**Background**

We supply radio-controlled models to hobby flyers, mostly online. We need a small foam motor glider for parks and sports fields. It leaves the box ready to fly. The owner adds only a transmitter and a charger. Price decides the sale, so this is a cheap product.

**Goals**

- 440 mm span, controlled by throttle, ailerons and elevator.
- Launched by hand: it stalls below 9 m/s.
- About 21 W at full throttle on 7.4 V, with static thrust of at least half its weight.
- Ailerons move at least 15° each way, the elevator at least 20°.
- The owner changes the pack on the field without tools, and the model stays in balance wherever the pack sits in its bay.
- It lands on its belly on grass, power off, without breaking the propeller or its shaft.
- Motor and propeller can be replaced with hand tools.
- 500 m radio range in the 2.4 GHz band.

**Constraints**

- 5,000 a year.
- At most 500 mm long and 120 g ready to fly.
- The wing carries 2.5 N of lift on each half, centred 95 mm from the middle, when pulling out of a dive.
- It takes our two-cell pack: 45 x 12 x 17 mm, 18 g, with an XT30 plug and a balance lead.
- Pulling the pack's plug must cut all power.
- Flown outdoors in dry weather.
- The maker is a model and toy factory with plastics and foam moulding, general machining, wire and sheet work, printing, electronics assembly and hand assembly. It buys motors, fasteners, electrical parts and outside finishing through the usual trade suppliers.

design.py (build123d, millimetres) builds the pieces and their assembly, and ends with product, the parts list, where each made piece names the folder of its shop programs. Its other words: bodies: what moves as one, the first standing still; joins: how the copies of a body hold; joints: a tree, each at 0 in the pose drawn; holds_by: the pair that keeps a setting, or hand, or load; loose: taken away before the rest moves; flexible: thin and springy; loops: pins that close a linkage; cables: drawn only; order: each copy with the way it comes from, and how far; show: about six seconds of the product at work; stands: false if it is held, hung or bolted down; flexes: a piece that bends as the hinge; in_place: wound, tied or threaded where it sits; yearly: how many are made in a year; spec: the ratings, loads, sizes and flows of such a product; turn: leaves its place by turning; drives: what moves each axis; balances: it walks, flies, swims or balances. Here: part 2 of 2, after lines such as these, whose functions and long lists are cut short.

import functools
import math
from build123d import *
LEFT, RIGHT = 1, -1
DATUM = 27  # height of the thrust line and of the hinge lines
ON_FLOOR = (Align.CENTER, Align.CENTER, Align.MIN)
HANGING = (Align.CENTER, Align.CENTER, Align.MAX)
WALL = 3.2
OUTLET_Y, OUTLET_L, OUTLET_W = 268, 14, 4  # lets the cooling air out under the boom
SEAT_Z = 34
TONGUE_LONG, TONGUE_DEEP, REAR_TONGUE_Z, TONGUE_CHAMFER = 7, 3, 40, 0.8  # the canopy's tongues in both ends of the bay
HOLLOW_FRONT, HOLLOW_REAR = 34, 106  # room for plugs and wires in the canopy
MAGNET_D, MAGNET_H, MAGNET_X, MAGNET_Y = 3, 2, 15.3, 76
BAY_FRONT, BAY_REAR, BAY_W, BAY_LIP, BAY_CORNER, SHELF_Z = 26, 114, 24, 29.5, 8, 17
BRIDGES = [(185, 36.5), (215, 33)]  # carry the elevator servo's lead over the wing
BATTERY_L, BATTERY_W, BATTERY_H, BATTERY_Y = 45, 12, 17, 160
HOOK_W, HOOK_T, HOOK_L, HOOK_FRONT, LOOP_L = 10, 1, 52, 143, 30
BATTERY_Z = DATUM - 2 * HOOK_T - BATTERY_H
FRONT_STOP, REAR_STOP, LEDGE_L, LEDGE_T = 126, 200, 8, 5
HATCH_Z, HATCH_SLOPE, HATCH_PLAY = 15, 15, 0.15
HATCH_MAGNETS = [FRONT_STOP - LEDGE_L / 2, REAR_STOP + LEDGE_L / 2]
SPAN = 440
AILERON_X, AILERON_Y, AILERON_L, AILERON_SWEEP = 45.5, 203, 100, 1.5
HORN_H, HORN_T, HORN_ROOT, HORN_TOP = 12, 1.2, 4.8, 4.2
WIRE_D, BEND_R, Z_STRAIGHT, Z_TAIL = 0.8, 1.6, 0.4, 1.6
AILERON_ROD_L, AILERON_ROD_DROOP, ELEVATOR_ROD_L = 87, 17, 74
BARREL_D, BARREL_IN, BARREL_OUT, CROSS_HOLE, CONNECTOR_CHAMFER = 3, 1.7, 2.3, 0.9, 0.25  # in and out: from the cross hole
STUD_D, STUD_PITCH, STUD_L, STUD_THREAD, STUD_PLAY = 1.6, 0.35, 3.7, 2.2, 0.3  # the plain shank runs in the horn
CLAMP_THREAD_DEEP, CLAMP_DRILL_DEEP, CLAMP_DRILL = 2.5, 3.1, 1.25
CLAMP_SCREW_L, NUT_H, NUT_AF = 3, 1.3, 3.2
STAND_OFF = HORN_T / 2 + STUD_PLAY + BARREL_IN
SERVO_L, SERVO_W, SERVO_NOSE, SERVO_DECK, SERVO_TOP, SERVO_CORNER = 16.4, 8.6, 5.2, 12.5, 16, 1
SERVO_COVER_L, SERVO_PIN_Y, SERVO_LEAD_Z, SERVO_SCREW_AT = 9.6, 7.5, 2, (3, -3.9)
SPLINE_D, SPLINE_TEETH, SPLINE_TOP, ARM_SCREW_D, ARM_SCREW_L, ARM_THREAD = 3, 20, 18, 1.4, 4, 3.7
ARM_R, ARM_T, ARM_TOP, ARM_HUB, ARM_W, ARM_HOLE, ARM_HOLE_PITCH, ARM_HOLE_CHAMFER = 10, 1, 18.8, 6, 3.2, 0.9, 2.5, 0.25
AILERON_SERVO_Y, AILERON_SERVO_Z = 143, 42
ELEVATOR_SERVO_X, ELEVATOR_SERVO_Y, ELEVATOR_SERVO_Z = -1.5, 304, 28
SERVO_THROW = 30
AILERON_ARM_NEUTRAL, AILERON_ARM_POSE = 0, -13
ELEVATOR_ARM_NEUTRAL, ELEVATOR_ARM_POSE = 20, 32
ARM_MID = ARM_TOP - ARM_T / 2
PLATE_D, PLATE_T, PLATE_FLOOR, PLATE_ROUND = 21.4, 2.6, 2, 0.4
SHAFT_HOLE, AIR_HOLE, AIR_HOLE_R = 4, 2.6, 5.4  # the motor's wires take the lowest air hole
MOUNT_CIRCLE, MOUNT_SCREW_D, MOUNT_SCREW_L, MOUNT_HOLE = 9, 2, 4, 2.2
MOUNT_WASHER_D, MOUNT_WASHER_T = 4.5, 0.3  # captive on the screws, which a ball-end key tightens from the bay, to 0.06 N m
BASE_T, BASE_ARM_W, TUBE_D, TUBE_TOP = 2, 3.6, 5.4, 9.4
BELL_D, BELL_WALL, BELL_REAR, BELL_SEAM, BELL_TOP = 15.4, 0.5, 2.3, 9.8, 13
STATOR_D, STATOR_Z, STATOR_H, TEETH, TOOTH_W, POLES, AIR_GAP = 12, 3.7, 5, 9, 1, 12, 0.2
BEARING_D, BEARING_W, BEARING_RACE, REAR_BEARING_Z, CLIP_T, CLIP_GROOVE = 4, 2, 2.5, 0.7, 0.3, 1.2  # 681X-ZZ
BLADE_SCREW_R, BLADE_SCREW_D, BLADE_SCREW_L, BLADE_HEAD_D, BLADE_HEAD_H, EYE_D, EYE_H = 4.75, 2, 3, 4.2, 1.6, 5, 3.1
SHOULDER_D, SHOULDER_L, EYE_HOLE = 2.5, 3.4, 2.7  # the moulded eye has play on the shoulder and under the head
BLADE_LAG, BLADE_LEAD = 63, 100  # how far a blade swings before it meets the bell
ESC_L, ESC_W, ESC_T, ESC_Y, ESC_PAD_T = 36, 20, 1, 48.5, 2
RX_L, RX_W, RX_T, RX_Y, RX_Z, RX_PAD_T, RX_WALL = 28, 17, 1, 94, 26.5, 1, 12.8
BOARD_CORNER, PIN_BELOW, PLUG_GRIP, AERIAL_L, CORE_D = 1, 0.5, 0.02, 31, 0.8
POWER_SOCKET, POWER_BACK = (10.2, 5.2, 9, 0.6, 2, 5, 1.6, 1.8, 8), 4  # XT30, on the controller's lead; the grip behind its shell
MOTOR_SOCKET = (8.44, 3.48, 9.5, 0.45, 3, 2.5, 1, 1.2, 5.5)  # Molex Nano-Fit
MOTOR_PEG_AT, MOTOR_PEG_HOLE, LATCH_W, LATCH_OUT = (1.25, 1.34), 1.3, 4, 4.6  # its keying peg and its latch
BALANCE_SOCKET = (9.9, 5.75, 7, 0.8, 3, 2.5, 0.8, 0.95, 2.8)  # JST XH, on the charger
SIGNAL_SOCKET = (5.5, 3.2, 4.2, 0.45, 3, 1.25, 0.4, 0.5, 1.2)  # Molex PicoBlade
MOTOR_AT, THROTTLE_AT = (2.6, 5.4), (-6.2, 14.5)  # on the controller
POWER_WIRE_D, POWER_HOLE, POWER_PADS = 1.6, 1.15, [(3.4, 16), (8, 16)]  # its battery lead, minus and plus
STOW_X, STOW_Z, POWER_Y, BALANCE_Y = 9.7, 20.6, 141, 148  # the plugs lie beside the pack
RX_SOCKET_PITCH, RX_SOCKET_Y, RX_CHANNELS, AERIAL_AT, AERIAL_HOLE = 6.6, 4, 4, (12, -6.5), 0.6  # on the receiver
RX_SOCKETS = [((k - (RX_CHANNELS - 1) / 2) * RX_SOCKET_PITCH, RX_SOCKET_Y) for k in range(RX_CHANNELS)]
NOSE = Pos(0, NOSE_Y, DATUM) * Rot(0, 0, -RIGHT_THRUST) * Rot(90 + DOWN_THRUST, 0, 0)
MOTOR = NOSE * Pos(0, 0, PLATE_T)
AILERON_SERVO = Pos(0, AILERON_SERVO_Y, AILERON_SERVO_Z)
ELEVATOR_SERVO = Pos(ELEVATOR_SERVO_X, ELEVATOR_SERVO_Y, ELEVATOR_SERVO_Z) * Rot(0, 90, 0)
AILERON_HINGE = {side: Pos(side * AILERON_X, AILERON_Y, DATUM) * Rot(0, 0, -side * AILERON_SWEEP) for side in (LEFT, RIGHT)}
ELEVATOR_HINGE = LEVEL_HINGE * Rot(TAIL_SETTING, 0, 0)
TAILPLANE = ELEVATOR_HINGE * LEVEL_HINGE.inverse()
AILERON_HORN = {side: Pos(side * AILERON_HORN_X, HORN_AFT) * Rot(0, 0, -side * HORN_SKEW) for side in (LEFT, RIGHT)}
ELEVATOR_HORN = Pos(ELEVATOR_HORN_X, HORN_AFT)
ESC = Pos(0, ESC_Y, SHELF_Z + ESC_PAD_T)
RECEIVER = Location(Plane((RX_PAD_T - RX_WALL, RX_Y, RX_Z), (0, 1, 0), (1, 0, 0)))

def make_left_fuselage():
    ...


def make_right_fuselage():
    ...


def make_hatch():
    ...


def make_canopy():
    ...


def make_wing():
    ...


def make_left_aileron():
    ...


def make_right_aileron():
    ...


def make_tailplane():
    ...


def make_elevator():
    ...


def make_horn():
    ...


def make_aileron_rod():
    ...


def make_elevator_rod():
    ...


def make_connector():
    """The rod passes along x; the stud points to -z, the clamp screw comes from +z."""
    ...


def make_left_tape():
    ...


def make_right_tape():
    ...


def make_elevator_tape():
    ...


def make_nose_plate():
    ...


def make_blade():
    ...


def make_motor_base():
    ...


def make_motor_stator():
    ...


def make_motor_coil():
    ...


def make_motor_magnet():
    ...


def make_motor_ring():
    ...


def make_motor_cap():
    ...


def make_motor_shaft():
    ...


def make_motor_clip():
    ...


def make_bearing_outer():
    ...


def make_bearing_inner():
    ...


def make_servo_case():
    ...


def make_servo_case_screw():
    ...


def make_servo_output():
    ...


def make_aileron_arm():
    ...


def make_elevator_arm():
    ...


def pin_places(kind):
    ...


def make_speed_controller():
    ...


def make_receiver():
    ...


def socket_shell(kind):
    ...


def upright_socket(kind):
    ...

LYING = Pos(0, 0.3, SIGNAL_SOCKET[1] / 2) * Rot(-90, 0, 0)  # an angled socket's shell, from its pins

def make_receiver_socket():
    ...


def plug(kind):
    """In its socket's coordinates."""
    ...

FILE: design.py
def make_power_socket():
    width, depth, _, wall, *_ = POWER_SOCKET
    with BuildPart() as socket:
        add(socket_shell(POWER_SOCKET))
        Box(width - wall, depth - wall, POWER_BACK, align=HANGING)
        with Locations(*pin_places(POWER_SOCKET)):
            Cylinder(1, POWER_BACK, align=HANGING, mode=Mode.SUBTRACT)
    return socket.part


def make_motor_socket():
    with BuildPart() as socket:
        add(upright_socket(MOTOR_SOCKET))
        with BuildSketch():
            with Locations((0, MOTOR_SOCKET[1] / 2)):
                Rectangle(LATCH_W, LATCH_OUT - MOTOR_SOCKET[1] / 2, align=(Align.CENTER, Align.MIN))
        extrude(amount=MOTOR_SOCKET[2])
        with Locations(MOTOR_PEG_AT):
            Cylinder(MOTOR_PEG_HOLE / 2 - 0.05, ESC_T, align=HANGING)
    return socket.part


def make_throttle_socket():
    return upright_socket(SIGNAL_SOCKET)


def make_power_plug():
    return plug(POWER_SOCKET)


def make_motor_plug():
    return plug(MOTOR_SOCKET)


def make_balance_plug():
    return plug(BALANCE_SOCKET)


def make_signal_plug():
    return plug(SIGNAL_SOCKET)


def pad(width, length, thick):
    with BuildPart() as strip:
        Box(width, length, thick, align=HANGING)
    return strip.part


def make_controller_pad():
    return pad(ESC_W - 2, ESC_L - 2, ESC_PAD_T)


def make_receiver_pad():
    return pad(RX_L - 2, RX_W - 6, RX_PAD_T)


def make_battery():
    with BuildPart() as pack:
        Box(BATTERY_W, BATTERY_L, BATTERY_H, align=ON_FLOOR)
        fillet(pack.edges(), 1.5)
    return pack.part


def make_hook_tape():
    return pad(HOOK_W, HOOK_L, HOOK_T)


def make_loop_tape():
    return pad(HOOK_W, LOOP_L, HOOK_T)


# Standard parts

def slotted_screw(d, length, head, high):
    with BuildPart() as screw:
        Cylinder(head / 2, high, align=ON_FLOOR)
        fillet(screw.edges().group_by(Axis.Z)[-1], high * 0.35)
        with Locations((0, 0, high)):
            Box(2 * head, d / 4, high, mode=Mode.SUBTRACT)
        Cylinder(d / 2, length, align=HANGING)
        chamfer(screw.edges().group_by(Axis.Z)[0], d / 8)
    return screw.part


def make_clamp_screw():
    return slotted_screw(STUD_D, CLAMP_SCREW_L, 2.5, 0.9)


def make_arm_screw():
    return slotted_screw(ARM_SCREW_D, ARM_SCREW_L, 2, 0.8)


def socket_screw(d, length, head, high, collar, collar_l, key=1.5):
    """The thread hangs from the collar, a washer or a shoulder, which bears on the work."""
    with BuildPart() as screw:
        Cylinder(d / 2, length, align=HANGING)
        Cylinder(collar / 2, collar_l, align=ON_FLOOR)
        with Locations((0, 0, collar_l)):
            Cylinder(head / 2, high, align=ON_FLOOR)
        ends = screw.edges().filter_by(GeomType.CIRCLE).group_by(Axis.Z)
        chamfer(ends[0] + ends[-1], 0.2)
        with BuildSketch(Plane.XY.offset(collar_l + high)):
            RegularPolygon(key / 2, 6, major_radius=False)
        extrude(amount=-1.1, mode=Mode.SUBTRACT)
    return screw.part


def make_motor_screw():
    return socket_screw(MOUNT_SCREW_D, MOUNT_SCREW_L - MOUNT_WASHER_T, 3.8, 2, MOUNT_WASHER_D, MOUNT_WASHER_T)


def make_blade_screw():
    return socket_screw(BLADE_SCREW_D, BLADE_SCREW_L, BLADE_HEAD_D, BLADE_HEAD_H, SHOULDER_D, SHOULDER_L)


def make_connector_nut():
    with BuildPart() as nut:
        Cylinder(NUT_AF / math.sqrt(3), NUT_H, align=ON_FLOOR)
        chamfer(nut.edges().filter_by(GeomType.CIRCLE), 0.2)
        with BuildSketch():
            RegularPolygon(NUT_AF / 2, 6, major_radius=False)
            Circle(STUD_D / 2, mode=Mode.SUBTRACT)
        extrude(amount=NUT_H, mode=Mode.INTERSECT)
    return nut.part


def make_canopy_magnet():
    with BuildPart() as magnet:
        Cylinder(MAGNET_D / 2, MAGNET_H, align=ON_FLOOR)
        chamfer(magnet.edges().filter_by(GeomType.CIRCLE), 0.15)
    return magnet.part


# Where the linkages stand

def point(place, *at):
    return (place * Pos(*at)).position


def way(place, *along):
    return (point(place, *along) - place.position).normalized()


class Link:
    """A servo arm, its rod and the surface that this moves. The rod is clamped with arm and surface at neutral."""

    def __init__(self, arm_at, neutral, pose, hinge, horn, side, droop):
        self.arm_at, self.neutral, self.hinge, self.horn_on_flap = arm_at, neutral, hinge, horn
        self.pose = self.deflection(pose)
        self.travel = sorted(self.deflection(neutral + throw) - self.pose for throw in (-SERVO_THROW, SERVO_THROW))
        self.flap = hinge * Rot(self.pose, 0, 0)
        self.horn = self.flap * horn
        self.pivot, self.eye = self.arm_hole(pose), self.horn_hole(self.pose)
        self.axis = outward = way(self.horn, side, 0, 0)
        up, slope = way(arm_at(pose), 0, 0, 1), math.radians(droop)
        start = Vector(BEND_R * (1 + math.sin(slope)), 0, Z_STRAIGHT / 2 + BEND_R * math.cos(slope))
        leg = Vector(math.cos(slope), 0, -math.sin(slope))
        for _ in range(5):  # the connector settles square to the rod, in the play of its stud
            clamp = self.eye + self.axis * STAND_OFF
            chord = clamp - self.pivot
            end = start + leg * (math.sqrt(start.dot(leg) ** 2 + chord.length ** 2 - start.length ** 2) - start.dot(leg))
            frame = Plane(self.pivot, x_dir=chord, z_dir=chord.cross(up.cross(chord)))
            self.rod = Location(frame) * Rot(0, math.degrees(math.atan2(end.Z, end.X)), 0)
            along = way(self.rod, *leg)
            self.axis = (outward - along * outward.dot(along)).normalized()
        self.connector = Location(Plane(clamp, x_dir=along, z_dir=self.axis))
        self.nut = self.connector * Pos(0, 0, -STAND_OFF - HORN_T / 2 - STUD_PLAY - NUT_H)
        self.screw = self.connector * Pos(0, 0, WIRE_D / 2 + CLAMP_SCREW_L)

    def arm_hole(self, angle):
        return point(self.arm_at(angle), ARM_R, 0, ARM_MID)

    def horn_hole(self, angle):
        return point(self.hinge * Rot(angle, 0, 0) * self.horn_on_flap, 0, 0, HORN_H)

    def deflection(self, angle):
        """How far the trailing edge is raised with the arm at that angle."""
        length, low, high = (self.horn_hole(0) - self.arm_hole(self.neutral)).length, -45, 45
        while high - low > 0.001:
            middle = (low + high) / 2
            low, high = (middle, high) if (self.horn_hole(middle) - self.arm_hole(angle)).length > length else (low, middle)
        return low


def aileron_link(side):
    arm_at = lambda angle: AILERON_SERVO * Rot(0, 0, angle + 180 * (side == RIGHT))
    return Link(arm_at, AILERON_ARM_NEUTRAL, AILERON_ARM_POSE, AILERON_HINGE[side], AILERON_HORN[side], side, AILERON_ROD_DROOP)


LEFT_LINK, RIGHT_LINK = aileron_link(LEFT), aileron_link(RIGHT)
ELEVATOR_LINK = Link(lambda angle: ELEVATOR_SERVO * Rot(0, 0, 180 - angle), ELEVATOR_ARM_NEUTRAL, ELEVATOR_ARM_POSE, ELEVATOR_HINGE, ELEVATOR_HORN, LEFT, 0)
LINKS = [LEFT_LINK, RIGHT_LINK, ELEVATOR_LINK]
SERVOS = [AILERON_SERVO, ELEVATOR_SERVO]
ARMS = [LEFT_LINK.arm_at(AILERON_ARM_POSE), ELEVATOR_LINK.arm_at(ELEVATOR_ARM_POSE)]
MOTOR_PLACE, THROTTLE_PLACE = (ESC * Pos(*at, ESC_T) for at in (MOTOR_AT, THROTTLE_AT))
RX_PLACES = [RECEIVER * Pos(*at, RX_T) for at in RX_SOCKETS]
SIGNAL_PLUGS = [THROTTLE_PLACE, *(place * LYING for place in RX_PLACES[:3])]  # the receiver's fourth channel is spare
POWER_PLACE, BALANCE_PLACE = (Location(Plane((side * STOW_X, y, STOW_Z), (0, 0, 1), (0, 1, 0))) for side, y in ((LEFT, POWER_Y), (RIGHT, BALANCE_Y)))
BLADE_PLACES = [MOTOR * Rot(0, 0, turn) * Pos(BLADE_SCREW_R, 0, BELL_TOP) for turn in (0, 180)]
PACK_REAR = BATTERY_Y + BATTERY_L / 2


def around(count, start=0):
    return [Rot(0, 0, start + k * 360 / count) for k in range(count)]


if __name__ == "__main__":
    horn, aileron_rod, connector, nut, clamp_screw = make_horn(), make_aileron_rod(), make_connector(), make_connector_nut(), make_clamp_screw()
    blade, blade_screw, motor_screw, coil, pole = make_blade(), make_blade_screw(), make_motor_screw(), make_motor_coil(), make_motor_magnet()
    outer, inner, magnet = make_bearing_outer(), make_bearing_inner(), make_canopy_magnet()
    case, case_screw, output, arm_screw = make_servo_case(), make_servo_case_screw(), make_servo_output(), make_arm_screw()
    receiver_socket, signal_plug = make_receiver_socket(), make_signal_plug()
    bearings = [MOTOR * Pos(0, 0, z) for z in (REAR_BEARING_Z, TUBE_TOP - BEARING_W)]
    assembly = Compound(children=[
        Location() * make_left_fuselage(),  # Left fuselage-1
        Location() * make_right_fuselage(),  # Right fuselage-1
        Location() * make_canopy(),  # Canopy-1
        Location() * make_hatch(),  # Hatch-1
        Location() * make_wing(),  # Wing-1
        TAILPLANE * make_tailplane(),  # Tailplane-1
        LEFT_LINK.flap * make_left_aileron(),  # Left aileron-1
        RIGHT_LINK.flap * make_right_aileron(),  # Right aileron-1
        ELEVATOR_LINK.flap * make_elevator(),  # Elevator-1
        AILERON_HINGE[LEFT] * Pos(AILERON_L / 2, 0) * make_left_tape(),  # Left tape-1
        AILERON_HINGE[RIGHT] * Pos(-AILERON_L / 2, 0) * make_right_tape(),  # Right tape-1
        ELEVATOR_HINGE * make_elevator_tape(),  # Elevator tape-1
        *[link.horn * horn for link in LINKS],  # Horn
        *[link.rod * aileron_rod for link in LINKS[:2]],  # Aileron rod
        ELEVATOR_LINK.rod * make_elevator_rod(),  # Elevator rod-1
        *[link.connector * connector for link in LINKS],  # Connector
        *[link.nut * nut for link in LINKS],  # Connector nut
        *[link.screw * clamp_screw for link in LINKS],  # Clamp screw
        *[servo * case for servo in SERVOS],  # Servo case
        *[servo * Pos(side * SERVO_SCREW_AT[0], SERVO_SCREW_AT[1], SERVO_TOP - 0.5) * case_screw for servo in SERVOS for side in (LEFT, RIGHT)],  # Servo case screw
        *[arm * output for arm in ARMS],  # Servo output
        ARMS[0] * make_aileron_arm(),  # Aileron arm-1
        ARMS[1] * make_elevator_arm(),  # Elevator arm-1
        *[arm * Pos(0, 0, ARM_TOP) * arm_screw for arm in ARMS],  # Arm screw
        NOSE * make_nose_plate(),  # Nose plate-1
        *[MOTOR * turn * Pos(MOUNT_CIRCLE / 2, 0, -PLATE_FLOOR) * Rot(180, 0, 0) * motor_screw for turn in around(4, 45)],  # Motor screw
        MOTOR * make_motor_base(),  # Motor base-1
        MOTOR * Pos(0, 0, STATOR_Z) * Rot(0, 0, -90) * make_motor_stator(),  # Motor stator-1
        *[MOTOR * Pos(0, 0, STATOR_Z) * turn * coil for turn in around(TEETH, -90)],  # Motor coil
        *[place * outer for place in bearings],  # Bearing outer ring
        *[place * inner for place in bearings],  # Bearing inner ring
        MOTOR * make_motor_shaft(),  # Motor shaft-1
        MOTOR * Pos(0, 0, REAR_BEARING_Z - CLIP_T) * make_motor_clip(),  # Motor clip-1
        MOTOR * Pos(0, 0, BELL_SEAM) * make_motor_cap(),  # Motor cap-1
        MOTOR * Pos(0, 0, BELL_REAR) * make_motor_ring(),  # Motor ring-1
        *[MOTOR * Pos(0, 0, STATOR_Z) * turn * pole for turn in around(POLES)],  # Motor magnet
        *[place * blade for place in BLADE_PLACES],  # Blade
        *[place * blade_screw for place in BLADE_PLACES],  # Blade screw
        ESC * make_speed_controller(),  # Speed controller-1
        ESC * make_controller_pad(),  # Controller pad-1
        POWER_PLACE * make_power_socket(),  # Power socket-1
        MOTOR_PLACE * make_motor_socket(),  # Motor socket-1
        THROTTLE_PLACE * make_throttle_socket(),  # Throttle socket-1
        RECEIVER * make_receiver(),  # Receiver-1
        RECEIVER * Pos(0, -2.5) * make_receiver_pad(),  # Receiver pad-1
        *[place * receiver_socket for place in RX_PLACES],  # Receiver socket
        POWER_PLACE * make_power_plug(),  # Power plug-1
        MOTOR_PLACE * make_motor_plug(),  # Motor plug-1
        *[place * signal_plug for place in SIGNAL_PLUGS],  # Signal plug
        Pos(0, BATTERY_Y, BATTERY_Z) * make_battery(),  # Battery-1
        Pos(0, HOOK_FRONT + HOOK_L / 2, DATUM) * make_hook_tape(),  # Hook tape-1
        Pos(0, BATTERY_Y, DATUM - HOOK_T) * make_loop_tape(),  # Loop tape-1
        BALANCE_PLACE * make_balance_plug(),  # Balance plug-1
        *[Pos(side * MAGNET_X, MAGNET_Y, z) * magnet for z in (SEAT_Z - MAGNET_H, SEAT_Z) for side in (LEFT, RIGHT)],  # Canopy magnet
        *[Pos(0, y, z) * magnet for z in (HATCH_Z, HATCH_Z - MAGNET_H) for y in HATCH_MAGNETS],  # Hatch magnet
    ])


def copies(name, *numbers):
    return [f"{name}-{k}" for k in numbers]


def bought(name, material, finish, grams, *threads):
    return {"bought": name, "material": material, "finish": finish, "grams": grams, **({"threads": list(threads)} if threads else {})}


def thread(male, d, pitch, start, end):
    return {"male": male, "d": d, "pitch": pitch, "from": list(start), "to": list(end)}


def lead(d, finish, *points):
    """A wire through these points; a point may come with its direction."""
    at = [Vector(p[0] if isinstance(p, list) else p) for p in points]
    chords = [(b - a).normalized() for a, b in zip(at, at[1:])]
    ways = [Vector(p[1]) if isinstance(p, list) else a + b for p, a, b in zip(points, chords[:1] + chords, chords + chords[-1:])]
    return {"d": d, "finish": finish, "through": [["frame", list(p), list(w.normalized())] for p, w in zip(at, ways)]}


def into(place, kind, pin):
    """A wire's last point, in the back of a plug."""
    return [point(place, *pin_places(kind)[pin], kind[2] + kind[-1] / 2), way(place, 0, 0, -1)]


def over(place, kind, pin, bend, side):
    """The top of the bow by which a wire comes to a plug from that side."""
    toward = Vector(side).normalized()
    return [point(place, *pin_places(kind)[pin], kind[2] + kind[-1] + bend) + toward * bend, -toward]


def motor_wire(k, finish):
    x, y, _ = Vector(0, 0.65).rotate(Axis.Z, 120 * (1 - k))
    aft = way(MOTOR, 0, 0, -1)
    return lead(1, finish, [point(MOTOR, x, y - AIR_HOLE_R, STATOR_Z - 0.7), aft], [point(NOSE, x, y - AIR_HOLE_R, -1), aft], [(2 * x, BAY_FRONT - 8, DATUM - 3 + y), (0, 1, 0)],
                (MOTOR_AT[0] / 2 + 2.2 * (k - 1), HOLLOW_FRONT + 4, BAY_LIP), over(MOTOR_PLACE, MOTOR_SOCKET, k, 4.5, (0, -1, 0)), into(MOTOR_PLACE, MOTOR_SOCKET, k))


def supply_wire(k, finish):
    """From the controller to its XT30, with a bight in the belly that lets the plug come out of the hatch."""
    start, end = point(ESC, *POWER_PADS[k], ESC_T / 2), point(POWER_PLACE, *pin_places(POWER_SOCKET)[k], -POWER_BACK / 2)
    aft, bend = (0, 1, 0), 3.5 * POWER_WIRE_D
    return lead(POWER_WIRE_D, finish, [start, (0, 0, 1)], [start + (0, bend, bend + 2), aft], [(start.X - 1, RX_Y - 4, SHELF_Z - 7), aft],
                [(start.X, BAY_REAR - 2, DATUM + 3), aft], [(STOW_X - 1.5, FRONT_STOP, HATCH_Z + LEDGE_T + 2 + 2 * k), aft], [end, aft])


def pack_lead(d, finish, x, z, side, end):
    """From the pack's rear end, round in a half circle and forward along its side."""
    beside = side * (STOW_X - 1)
    return lead(d, finish, [(x, PACK_REAR, z), (0, 1, 0)], [((x + beside) / 2, PACK_REAR + abs(beside - x) / 2, z), (side, 0, 0)],
                [(beside, PACK_REAR, z), (0, -1, 0)], end)


def battery_wire(k, finish):
    return pack_lead(POWER_WIRE_D, finish, -1.5, STOW_Z + 0.8 + k * POWER_WIRE_D, LEFT, into(POWER_PLACE, POWER_SOCKET, k))


def balance_core(k, finish):
    return pack_lead(CORE_D, finish, -3.2, STOW_Z + 0.8 + k * CORE_D, RIGHT, into(BALANCE_PLACE, BALANCE_SOCKET, k))


def throttle_core(k, finish):
    x = (1 - k) * CORE_D
    return lead(CORE_D, finish, [into(SIGNAL_PLUGS[0], SIGNAL_SOCKET, 2 - k)[0], (0, 0, 1)], (THROTTLE_AT[0] + x, ESC_Y + ESC_L / 2 + 2, SEAT_Z + 2),
                over(SIGNAL_PLUGS[1], SIGNAL_SOCKET, k, 4, (0.1 + x / 4, -1, 0)), into(SIGNAL_PLUGS[1], SIGNAL_SOCKET, k))


def aileron_core(k, finish):
    x = (1 - k) * CORE_D
    return lead(CORE_D, finish, [point(AILERON_SERVO, x, CORE_D - SERVO_NOSE, SERVO_LEAD_Z), (0, -1, 0)], (x, BAY_REAR + 4, REAR_TONGUE_Z - 1.5),
                (x, RX_Y + 8 - x, SEAT_Z + 4), over(SIGNAL_PLUGS[3], SIGNAL_SOCKET, k, 3.5, (1, 0, 0)),
                into(SIGNAL_PLUGS[3], SIGNAL_SOCKET, k))


def elevator_core(k, finish):
    """Laid in the left shell before the right one goes on: through the boom, over the bridges and beside the aileron servo on its shelf."""
    x, beside = (1 - k) * CORE_D, SERVO_W / 2 + 2.5
    return lead(CORE_D, finish, [point(ELEVATOR_SERVO, -x, CORE_D - SERVO_NOSE, SERVO_LEAD_Z), (0, -1, 0)], (x + 2, OUTLET_Y, ELEVATOR_SERVO_Z),
                *[(x + 3, y, z + WALL + 1) for y, z in BRIDGES[::-1]],
                *[[(x + beside, AILERON_SERVO_Y + y, AILERON_SERVO_Z + 2), (0, -1, 0)] for y in (SERVO_L - SERVO_NOSE + 2, -SERVO_NOSE - 2)],
                (x + beside, BAY_REAR + 4, REAR_TONGUE_Z - 1.5), (x + 4, RX_Y + 2 - x, SEAT_Z + 4),
                over(SIGNAL_PLUGS[2], SIGNAL_SOCKET, k, 3.2, (1, 0, 0)), into(SIGNAL_PLUGS[2], SIGNAL_SOCKET, k))


FOAM = {"material": "foam", "finish": "white foam"}
MOTOR_NAME = "brushless outrunner motor 1205, 3300 KV, 7.4 V, 4 A, shaft 1.5, with ball bearings"
SERVO_NAME = "hobby servo sub-micro 2.5 g, plastic gears, 5 V, 0.05 N m"
TAPE = "hinge tape, soft vinyl film 0.05 mm, self-adhesive, two strips cut to length"
HOOK_AND_LOOP = "hook-and-loop tape 10 mm, self-adhesive, cut to length"
PAD = "double-sided foam tape, cut to size"
STATOR = ["Motor base-1", "Motor stator-1", *copies("Motor coil", *range(1, TEETH + 1)), *copies("Bearing outer ring", 1, 2)]
ROTOR = ["Motor cap-1", "Motor ring-1", "Motor shaft-1", "Motor clip-1", *copies("Motor magnet", *range(1, POLES + 1)), *copies("Bearing inner ring", 1, 2)]
SURFACES = [("left aileron", "Left aileron-1", "Left tape-1", "Aileron rod-1", "aileron arm"),
            ("right aileron", "Right aileron-1", "Right tape-1", "Aileron rod-2", "aileron arm"),
            ("elevator", "Elevator-1", "Elevator tape-1", "Elevator rod-1", "elevator arm")]
FORWARD, INWARD = way(MOTOR, 0, 0, 1), way(RECEIVER, 0, 0, 1)
SHELLS = ["Left fuselage-1", "Right fuselage-1"]

product = {
    "name": "440 mm EPP motor glider",
    "yearly": 5000,
    "balances": True,
    "stands": False,  # held for the launch; without wheels it lies on its belly and one wing tip
    "pieces": {
        "Left fuselage": {"folder": "left_fuselage", **FOAM},
        "Right fuselage": {"folder": "right_fuselage", **FOAM},
        "Canopy": {"folder": "canopy", **FOAM, "finish": "black foam"},
        "Hatch": {"folder": "hatch", **FOAM},
        "Wing": {"folder": "wing", **FOAM},
        "Tailplane": {"folder": "tailplane", **FOAM},
        "Left aileron": {"folder": "left_aileron", **FOAM},
        "Right aileron": {"folder": "right_aileron", **FOAM},
        "Elevator": {"folder": "elevator", **FOAM},
        "Horn": {"folder": "horn", "material": "PA6", "finish": "#efece4 plastic"},
        "Aileron rod": {"folder": "aileron_rod", "material": "spring steel", "finish": "dark grey steel"},
        "Elevator rod": {"folder": "elevator_rod", "material": "spring steel", "finish": "dark grey steel"},
        "Connector": {"folder": "connector", "material": "brass C360", "finish": "nickel", "threads": [
            thread(True, STUD_D, STUD_PITCH, (0, 0, -BARREL_IN - STUD_L), (0, 0, STUD_THREAD - BARREL_IN - STUD_L)),
            thread(False, STUD_D, STUD_PITCH, (0, 0, BARREL_OUT), (0, 0, BARREL_OUT - CLAMP_THREAD_DEEP))]},
        "Nose plate": {"folder": "nose_plate", "material": "PA6-GF30", "finish": "white plastic"},
        "Blade": {"folder": "blade", "material": "PA6-GF30", "finish": "#d9d2c8 plastic"},
        "Speed controller": {"folder": "speed_controller", "material": "FR4", "finish": "green"},
        "Receiver": {"folder": "receiver", "material": "FR4", "finish": "green"},
        "Left tape": {**bought(TAPE, "PVC", "clear", 0.1), "flexible": True},
        "Right tape": {**bought(TAPE, "PVC", "clear", 0.1), "flexible": True},
        "Elevator tape": {**bought(TAPE, "PVC", "clear", 0.1), "flexible": True},
        "Hook tape": bought(HOOK_AND_LOOP, "fabric", "black fabric", 0.25),
        "Loop tape": bought(HOOK_AND_LOOP, "fabric", "black fabric", 0.13),
        "Connector nut": {"bought": "ISO4032 M1.6"},
        "Clamp screw": bought("spectacle screw M1.6 x 3, head 2.5, slotted, stainless", "stainless steel 304", "stainless steel", 0.07,
                              thread(True, STUD_D, STUD_PITCH, (0, 0, 0), (0, 0, -CLAMP_SCREW_L))),
        "Motor screw": bought("socket screw M2 x 4 with captive washer 4.5, key 1.5", "steel", "blackened steel", 0.28,
                              thread(True, MOUNT_SCREW_D, 0.4, (0, 0, 0), (0, 0, MOUNT_WASHER_T - MOUNT_SCREW_L))),
        "Blade screw": bought("propeller shoulder screw 2.5 x 3.4, M2 x 3, key 1.5", "steel", "blackened steel", 0.35,
                              thread(True, BLADE_SCREW_D, 0.4, (0, 0, 0), (0, 0, -BLADE_SCREW_L))),
        "Servo case": bought(SERVO_NAME, "ABS", "black plastic", 2.1),
        "Servo case screw": bought(SERVO_NAME, "steel", "nickel", 0.02),
        "Servo output": bought(SERVO_NAME, "acetal (POM)", "white plastic", 0.15,
                               thread(False, ARM_SCREW_D, 0.3, (0, 0, SPLINE_TOP), (0, 0, SPLINE_TOP - ARM_THREAD))),
        "Aileron arm": bought(SERVO_NAME, "acetal (POM)", "white plastic", 0.15),
        "Elevator arm": bought(SERVO_NAME, "acetal (POM)", "white plastic", 0.12),
        "Arm screw": bought("spectacle screw M1.4 x 4, head 2, slotted, stainless", "stainless steel 304", "stainless steel", 0.05,
                            thread(True, ARM_SCREW_D, 0.3, (0, 0, 0), (0, 0, -ARM_SCREW_L))),
        "Motor base": bought(MOTOR_NAME, "aluminium", "aluminium", 0.5, *[
            thread(False, MOUNT_SCREW_D, 0.4, point(turn, MOUNT_CIRCLE / 2, 0, 0), point(turn, MOUNT_CIRCLE / 2, 0, BASE_T)) for turn in around(4, 45)]),
        "Motor stator": bought(MOTOR_NAME, "electrical steel", "dark grey steel", 1.7),
        "Motor coil": bought(MOTOR_NAME, "copper", "copper", 0.11),
        "Bearing outer ring": bought(MOTOR_NAME, "bearing steel", "steel", 0.09),
        "Bearing inner ring": bought(MOTOR_NAME, "bearing steel", "steel", 0.05),
        "Motor shaft": bought(MOTOR_NAME, "stainless steel 420", "steel", 0.25),
        "Motor clip": bought(MOTOR_NAME, "spring steel", "blackened steel", 0.01),
        "Motor cap": bought(MOTOR_NAME, "aluminium", "aluminium", 1.3, *[
            thread(False, BLADE_SCREW_D, 0.4, (side * BLADE_SCREW_R, 0, BELL_TOP - BELL_SEAM), (side * BLADE_SCREW_R, 0, 0)) for side in (LEFT, RIGHT)]),
        "Motor ring": bought(MOTOR_NAME, "steel", "aluminium", 1.35),
        "Motor magnet": bought(MOTOR_NAME, "neodymium", "nickel", 0.1),
        "Controller pad": bought(PAD, "foam", "grey foam", 0.15),
        "Receiver pad": bought(PAD, "foam", "grey foam", 0.05),
        "Power socket": bought("XT30 cable socket, 15 A", "PA6", "yellow plastic", 0.9),
        "Power plug": bought("XT30 cable plug, 15 A", "PA6", "yellow plastic", 0.9),
        "Motor socket": bought("Molex Nano-Fit 105309 board socket, 3 pins, 6.5 A", "PA6", "black plastic", 0.5),
        "Motor plug": bought("Molex Nano-Fit 105307 cable plug, 3 pins, 6.5 A", "PA6", "black plastic", 0.4),
        "Balance plug": bought("JST XH cable plug, 3 pins, on the pack's balance lead", "PA6", "white plastic", 0.3),
        "Throttle socket": bought("PicoBlade 1.25 board socket, 3 pins, upright", "PA6", "#efe8d0 plastic", 0.08),
        "Receiver socket": bought("PicoBlade 1.25 board socket, 3 pins, angled", "PA6", "#efe8d0 plastic", 0.1),
        "Signal plug": bought("PicoBlade 1.25 cable plug, 3 pins, 1 A", "PA6", "#efe8d0 plastic", 0.06),
        "Battery": bought("lithium polymer battery pack 2S, 7.4 V, 300 mAh, 45 C, with balance lead", "pouch cells in shrink sleeve", "#27448c plastic", 18),
        "Canopy magnet": {"bought": "MAGNET 3x2"},
        "Hatch magnet": {"bought": "MAGNET 3x2"},
    },
    "bodies": {
        "frame": SHELLS,
        "rotor": [*ROTOR, *copies("Blade screw", 1, 2)],
        **{f"blade {k}": [f"Blade-{k}"] for k in (1, 2)},
        "aileron arm": ["Servo output-1", "Aileron arm-1", "Arm screw-1"],
        "elevator arm": ["Servo output-2", "Elevator arm-1", "Arm screw-2"],
        **{name: [flap, f"Horn-{k}"] for k, (name, flap, *_) in enumerate(SURFACES, 1)},
        **{f"{name} rod": [rod, f"Connector-{k}", f"Connector nut-{k}", f"Clamp screw-{k}"] for k, (name, _, _, rod, _) in enumerate(SURFACES, 1)},
        "canopy": ["Canopy-1", *copies("Canopy magnet", 3, 4)],
        "hatch": ["Hatch-1", *copies("Hatch magnet", 3, 4)],
    },
    "joins": [
        [*SHELLS, "glue"],
        *[[copy, shell, "glue"] for shell in SHELLS for copy in ("Wing-1", "Tailplane-1", "Nose plate-1", "Servo case-1", "Servo case-2", "Controller pad-1")],
        *[[copy, shell, "glue"] for shell in SHELLS for copy in copies("Hatch magnet", 1, 2)],
        *[[copy, "Hatch-1", "glue"] for copy in copies("Hatch magnet", 3, 4)],
        ["Canopy magnet-1", "Left fuselage-1", "glue"], ["Canopy magnet-2", "Right fuselage-1", "glue"], ["Receiver pad-1", "Right fuselage-1", "glue"],
        *[[copy, "Canopy-1", "glue"] for copy in copies("Canopy magnet", 3, 4)],
        *[[f"Horn-{k}", flap, "glue"] for k, (_, flap, *_) in enumerate(SURFACES, 1)],
        # Where tape goes on foam, the foam is first coated with contact cement
        ["Hook tape-1", "Wing-1", "glue"], ["Loop tape-1", "Battery-1", "glue"],
        ["Left tape-1", "Wing-1", "glue"], ["Left tape-1", "Left aileron-1", "glue"],
        ["Right tape-1", "Wing-1", "glue"], ["Right tape-1", "Right aileron-1", "glue"],
        ["Elevator tape-1", "Tailplane-1", "glue"], ["Elevator tape-1", "Elevator-1", "glue"],
        ["Speed controller-1", "Controller pad-1", "glue"], ["Receiver-1", "Receiver pad-1", "glue"],
        *[[f"{kind} socket-1", "Speed controller-1", "solder"] for kind in ("Motor", "Throttle")],
        *[[socket, "Receiver-1", "solder"] for socket in copies("Receiver socket", *range(1, RX_CHANNELS + 1))],
        # The plugs hold by their contact springs and latches, and come out by hand
        ["Power plug-1", "Power socket-1", "press"], ["Motor plug-1", "Motor socket-1", "press"], ["Signal plug-1", "Throttle socket-1", "press"],
        *[[f"Signal plug-{k + 1}", f"Receiver socket-{k}", "press"] for k in (1, 2, 3)],
        # Thread-locking fluid of low strength, which a key or driver undoes
        *[[f"{part}-{k}", f"Connector-{k}", "glue"] for part in ("Connector nut", "Clamp screw") for k in (1, 2, 3)],
        *[[screw, "Motor base-1", "glue"] for screw in copies("Motor screw", 1, 2, 3, 4)],
        *[[screw, "Motor cap-1", "glue"] for screw in copies("Blade screw", 1, 2)],
    ],

    "joints": [
        {"name": "propeller", "type": "hinge", "on": "frame", "moves": "rotor", "at": MOTOR.position, "axis": FORWARD},
        # The blades line up by centrifugal force, and give way when they touch the ground
        *[{"name": f"blade {k}", "type": "hinge", "on": "rotor", "moves": f"blade {k}", "at": point(place, 0, 0, EYE_H / 2), "axis": FORWARD,
           "range": [-BLADE_LAG, BLADE_LEAD], "holds_by": "load"} for k, place in enumerate(BLADE_PLACES, 1)],
        {"name": "aileron servo", "type": "hinge", "on": "frame", "moves": "aileron arm", "at": point(AILERON_SERVO, 0, 0, SERVO_TOP), "axis": [0, 0, 1],
         "range": [AILERON_ARM_NEUTRAL - AILERON_ARM_POSE + throw for throw in (-SERVO_THROW, SERVO_THROW)]},
        {"name": "elevator servo", "type": "hinge", "on": "frame", "moves": "elevator arm", "at": point(ELEVATOR_SERVO, 0, 0, SERVO_TOP), "axis": [-1, 0, 0],
         "range": [ELEVATOR_ARM_NEUTRAL - ELEVATOR_ARM_POSE + throw for throw in (-SERVO_THROW, SERVO_THROW)]},
        *[{"name": name, "type": "hinge", "on": "frame", "moves": name, "at": link.hinge.position, "axis": way(link.hinge, 1, 0, 0),
           "range": [round(angle, 1) for angle in link.travel], "flexes": strip} for link, (name, _, strip, *_) in zip(LINKS, SURFACES)],
        # Each stud turns all round in its horn, and rocks in the waisted hole
        *[{"name": f"{name} swivel", "type": "ball", "on": name, "moves": f"{name} rod", "at": link.eye, "axis": link.axis,
           "range": {"tilt": [-8, 8], "lean": [-8, 8], "turn": [-40, 40]}} for link, (name, *_) in zip(LINKS, SURFACES)],
        {"name": "canopy", "type": "slide", "on": "frame", "moves": "canopy", "at": [0, MAGNET_Y, SEAT_Z], "axis": [0, 0, 1], "range": [0, 40], "loose": True,
         "holds_by": ["Canopy magnet-1", "Canopy magnet-3"]},
        {"name": "hatch", "type": "slide", "on": "frame", "moves": "hatch", "at": [0, BATTERY_Y, HATCH_Z], "axis": [0, 0, -1], "range": [0, 30], "loose": True,
         "holds_by": ["Hatch magnet-1", "Hatch magnet-3"]},
    ],
    # Each Z-bend turns and rocks in its arm's countersunk hole
    "loops": [{"between": [f"{name} rod", arm], "type": "ball", "at": link.pivot, "axis": way(link.rod, 0, 0, 1)} for link, (name, *_, arm) in zip(LINKS, SURFACES)],
    # Motor, leads and pack have 0.71 ohm. At full throttle the propeller takes 0.0075 N m at 17800 rpm on 7.4 V (2.8 A, 0.9 N of thrust),
    # and 0.0093 N m at 19600 rpm on a full pack (3.4 A). The motor's rating holds in the propeller's wash, which cools it.
    # The radio's end points set the servos' ranges.
    "drives": [
        {"joint": "propeller", "by": ["Motor stator-1", "Motor ring-1"], "rated": 0.0075, "peak": 0.011, "speed": 17800 * 6},
        {"joint": "aileron servo", "by": ["Servo case-1", "Servo output-1"], "rated": 0.017, "peak": 0.05, "speed": 600},
        {"joint": "elevator servo", "by": ["Servo case-2", "Servo output-2"], "rated": 0.017, "peak": 0.05, "speed": 600},
    ],
    # Rails:
    #   7.4 V (8.4 full), 13 A at most: battery -> XT30 on a flying lead -> speed controller. Pulling this plug cuts everything.
    #   5 V, 1 A: the controller's 2 A step-down converter -> throttle lead -> receiver -> servo leads. It stays on when the motor is cut.
    #   3.3 V, 25 mA: the receiver's own regulator, for its radio and processor.
    # Motor, 2.8 to 3.4 A at full throttle, 4 A at most: current shunt -> three half bridges -> Nano-Fit plug -> three wires through the chin inlet;
    #   position by back-EMF on the same wires.
    # Aileron servo, 0.3 A stalled: receiver channel 3 -> flat lead over the wing; its potentiometer and bridge are inside it.
    # Elevator servo, 0.3 A stalled: receiver channel 2 -> flat lead over the wing and through the boom.
    # Like all flight packs, this one has no protection board. Under 5.6 V the converter turns itself off, which leaves a drain of 0.1 mA.
    # Stop: the controller's firmware is to cut the motor when the throttle pulses cease, above 4 A (a blocked propeller) and at 6.4 V;
    #   the receiver's binds to the model's transmitter at power-up. Both boards take theirs at a UPDI pad; it is not part of this design.
    "cables": [
        *[motor_wire(k, finish) for k, finish in enumerate(("black rubber", "red rubber", "yellow rubber"))],
        *[wire(k, finish) for wire in (supply_wire, battery_wire) for k, finish in enumerate(("black rubber", "red rubber"))],
        *[balance_core(k, finish) for k, finish in enumerate(("black plastic", "white plastic", "red plastic"))],
        *[core(k, finish) for core in (throttle_core, aileron_core, elevator_core) for k, finish in enumerate(("brown plastic", "red plastic", "orange plastic"))],
        lead(0.6, "grey plastic", [point(RECEIVER, *AERIAL_AT, RX_T / 2), INWARD], [point(RECEIVER, AERIAL_AT[0] + 3, AERIAL_AT[1], RX_T + 3), (0, 1, 0)],
             [point(RECEIVER, AERIAL_AT[0] + AERIAL_L - 3, AERIAL_AT[1] + 4, RX_T - 2), (0, 1, 0)]),  # the aerial, open at its end
    ],
    "order": [
        {"put": ["Left fuselage-1"]},
        {"put": ["Servo case-2", "Servo output-2", "Elevator arm-1", *copies("Servo case screw", 3, 4)], "from": [1, 0, 0], "travel": 25},  # with its lead
        {"put": ["Right fuselage-1"], "from": [-1, 0, 0], "travel": 20},
        {"put": ["Wing-1"], "path": [[150, 0, 0], [25, 0, -3], [25, 0, -6], [20, 0, -6], [25, 0, -6]]},
        *[{"group": name, "steps": [
            {"put": [flap]},
            {"put": [f"Horn-{k}"], "from": way(link.horn, 0, 0, -1), "travel": 20},
            {"put": [strip], "from": way(link.flap, 0, -1, 0), "travel": 20}]} for k, (link, (name, flap, strip, *_)) in enumerate(zip(LINKS, SURFACES), 1)],
        *[{"put": [f"@{name}"], "from": [0, 1, 0], "travel": 20} for name, *_ in SURFACES[:2]],
        {"group": "tail", "steps": [{"put": ["Tailplane-1"]}, {"put": ["@elevator"], "from": way(ELEVATOR_HINGE, 0, 1, 0), "travel": 20}]},
        {"put": ["@tail"], "from": [1, 0, 0], "travel": 100},
        {"group": "drive", "steps": [
            {"put": STATOR + ROTOR},
            {"put": ["Nose plate-1"], "from": -FORWARD, "travel": 15},
            {"put": copies("Motor screw", 1, 2, 3, 4), "from": -FORWARD, "travel": 15}]},
        {"put": ["@drive"], "from": FORWARD, "travel": 20},
        {"put": ["Servo case-1", "Servo output-1", "Aileron arm-1", *copies("Servo case screw", 1, 2)], "from": [0, 0, 1], "travel": 25},
        *[{"put": [f"Arm screw-{k}"], "from": way(arm, 0, 0, 1), "travel": 10} for k, arm in enumerate(ARMS, 1)],
        *[step for k, (link, (*_, rod, _)) in enumerate(zip(LINKS, SURFACES), 1) for step in (
            {"put": [f"Connector-{k}"], "from": link.axis, "travel": 8},
            {"put": [f"Connector nut-{k}"], "from": -link.axis, "travel": 3},
            {"put": [rod], "in_place": "threaded"},
            {"put": [f"Clamp screw-{k}"], "from": link.axis, "travel": 8})],
        {"group": "controller", "steps": [
            {"put": ["Speed controller-1"]},
            {"put": ["Motor socket-1", "Throttle socket-1"], "from": [0, 0, 1], "travel": 10},
            {"put": ["Controller pad-1"], "from": [0, 0, -1], "travel": 10}]},
        {"put": ["@controller"], "from": [0, 0, 1], "travel": 40},  # its battery lead is passed out of the belly
        {"group": "receiver", "steps": [
            {"put": ["Receiver-1"]},
            {"put": copies("Receiver socket", *range(1, RX_CHANNELS + 1)), "from": INWARD, "travel": 10},
            {"put": ["Receiver pad-1"], "from": -INWARD, "travel": 10}]},
        {"put": ["@receiver"], "path": [INWARD * 3, [0, 0, 40]]},
        {"put": ["Motor plug-1", "Signal plug-1"], "from": [0, 0, 1], "travel": 30},
        {"put": copies("Signal plug", 2, 3, 4), "from": way(RECEIVER, 0, 1, 0), "travel": 20},
        {"put": copies("Canopy magnet", 1, 2), "from": [0, 0, 1], "travel": 10},
        {"put": copies("Blade", 1, 2), "from": FORWARD, "travel": 15},
        {"put": copies("Blade screw", 1, 2), "from": FORWARD, "travel": 15},
        {"put": copies("Hatch magnet", 1, 2), "from": [0, 0, -1], "travel": 20},
        {"put": ["Hook tape-1"], "from": [0, 0, -1], "travel": 30},
        {"group": "pack", "steps": [{"put": ["Battery-1"]}, {"put": ["Loop tape-1"], "from": [0, 0, 1], "travel": 10}]},
        {"put": ["@pack"], "from": [0, 0, -1], "travel": 30},
        {"group": "plugs", "steps": [{"put": ["Power socket-1"]}, {"put": ["Power plug-1"], "from": [0, 1, 0], "travel": 10}]},
        {"put": ["@plugs"], "from": [0, 0, -1], "travel": 30},
        {"put": ["Balance plug-1"], "from": [0, 0, -1], "travel": 30},
        {"group": "hatch", "steps": [{"put": ["Hatch-1"]}, {"put": copies("Hatch magnet", 3, 4), "from": [0, 0, 1], "travel": 10}]},
        {"put": ["@hatch"], "from": [0, 0, -1], "travel": 30},
        {"group": "canopy", "steps": [{"put": ["Canopy-1"]}, {"put": copies("Canopy magnet", 3, 4), "from": [0, 0, -1], "travel": 10}]},
        {"put": ["@canopy"], "from": [0, 0, 1], "travel": 30},
    ],
    "show": [
        {"move": {"aileron servo": 40, "propeller": 180}, "seconds": 1},
        {"move": {"aileron servo": -15, "propeller": 540}, "seconds": 1},
        {"move": {"aileron servo": 13, "elevator servo": -40, "propeller": 1080}, "seconds": 1},
        {"move": {"elevator servo": 16, "propeller": 1800}, "seconds": 1},
        {"move": {"elevator servo": -12, "propeller": 3600}, "seconds": 2, "steady": True},
    ],
    "spec": {"grams": 84, "size": [SPAN, None, None], "volts": 7.4, "watts": 21,
             "loads": [{"on": "Wing-1", "newtons": 2.5, "way": [0, 0, 1], "at": [side * 95, 160, DATUM + 5]} for side in (LEFT, RIGHT)]},  # pulling out at 6 g
}
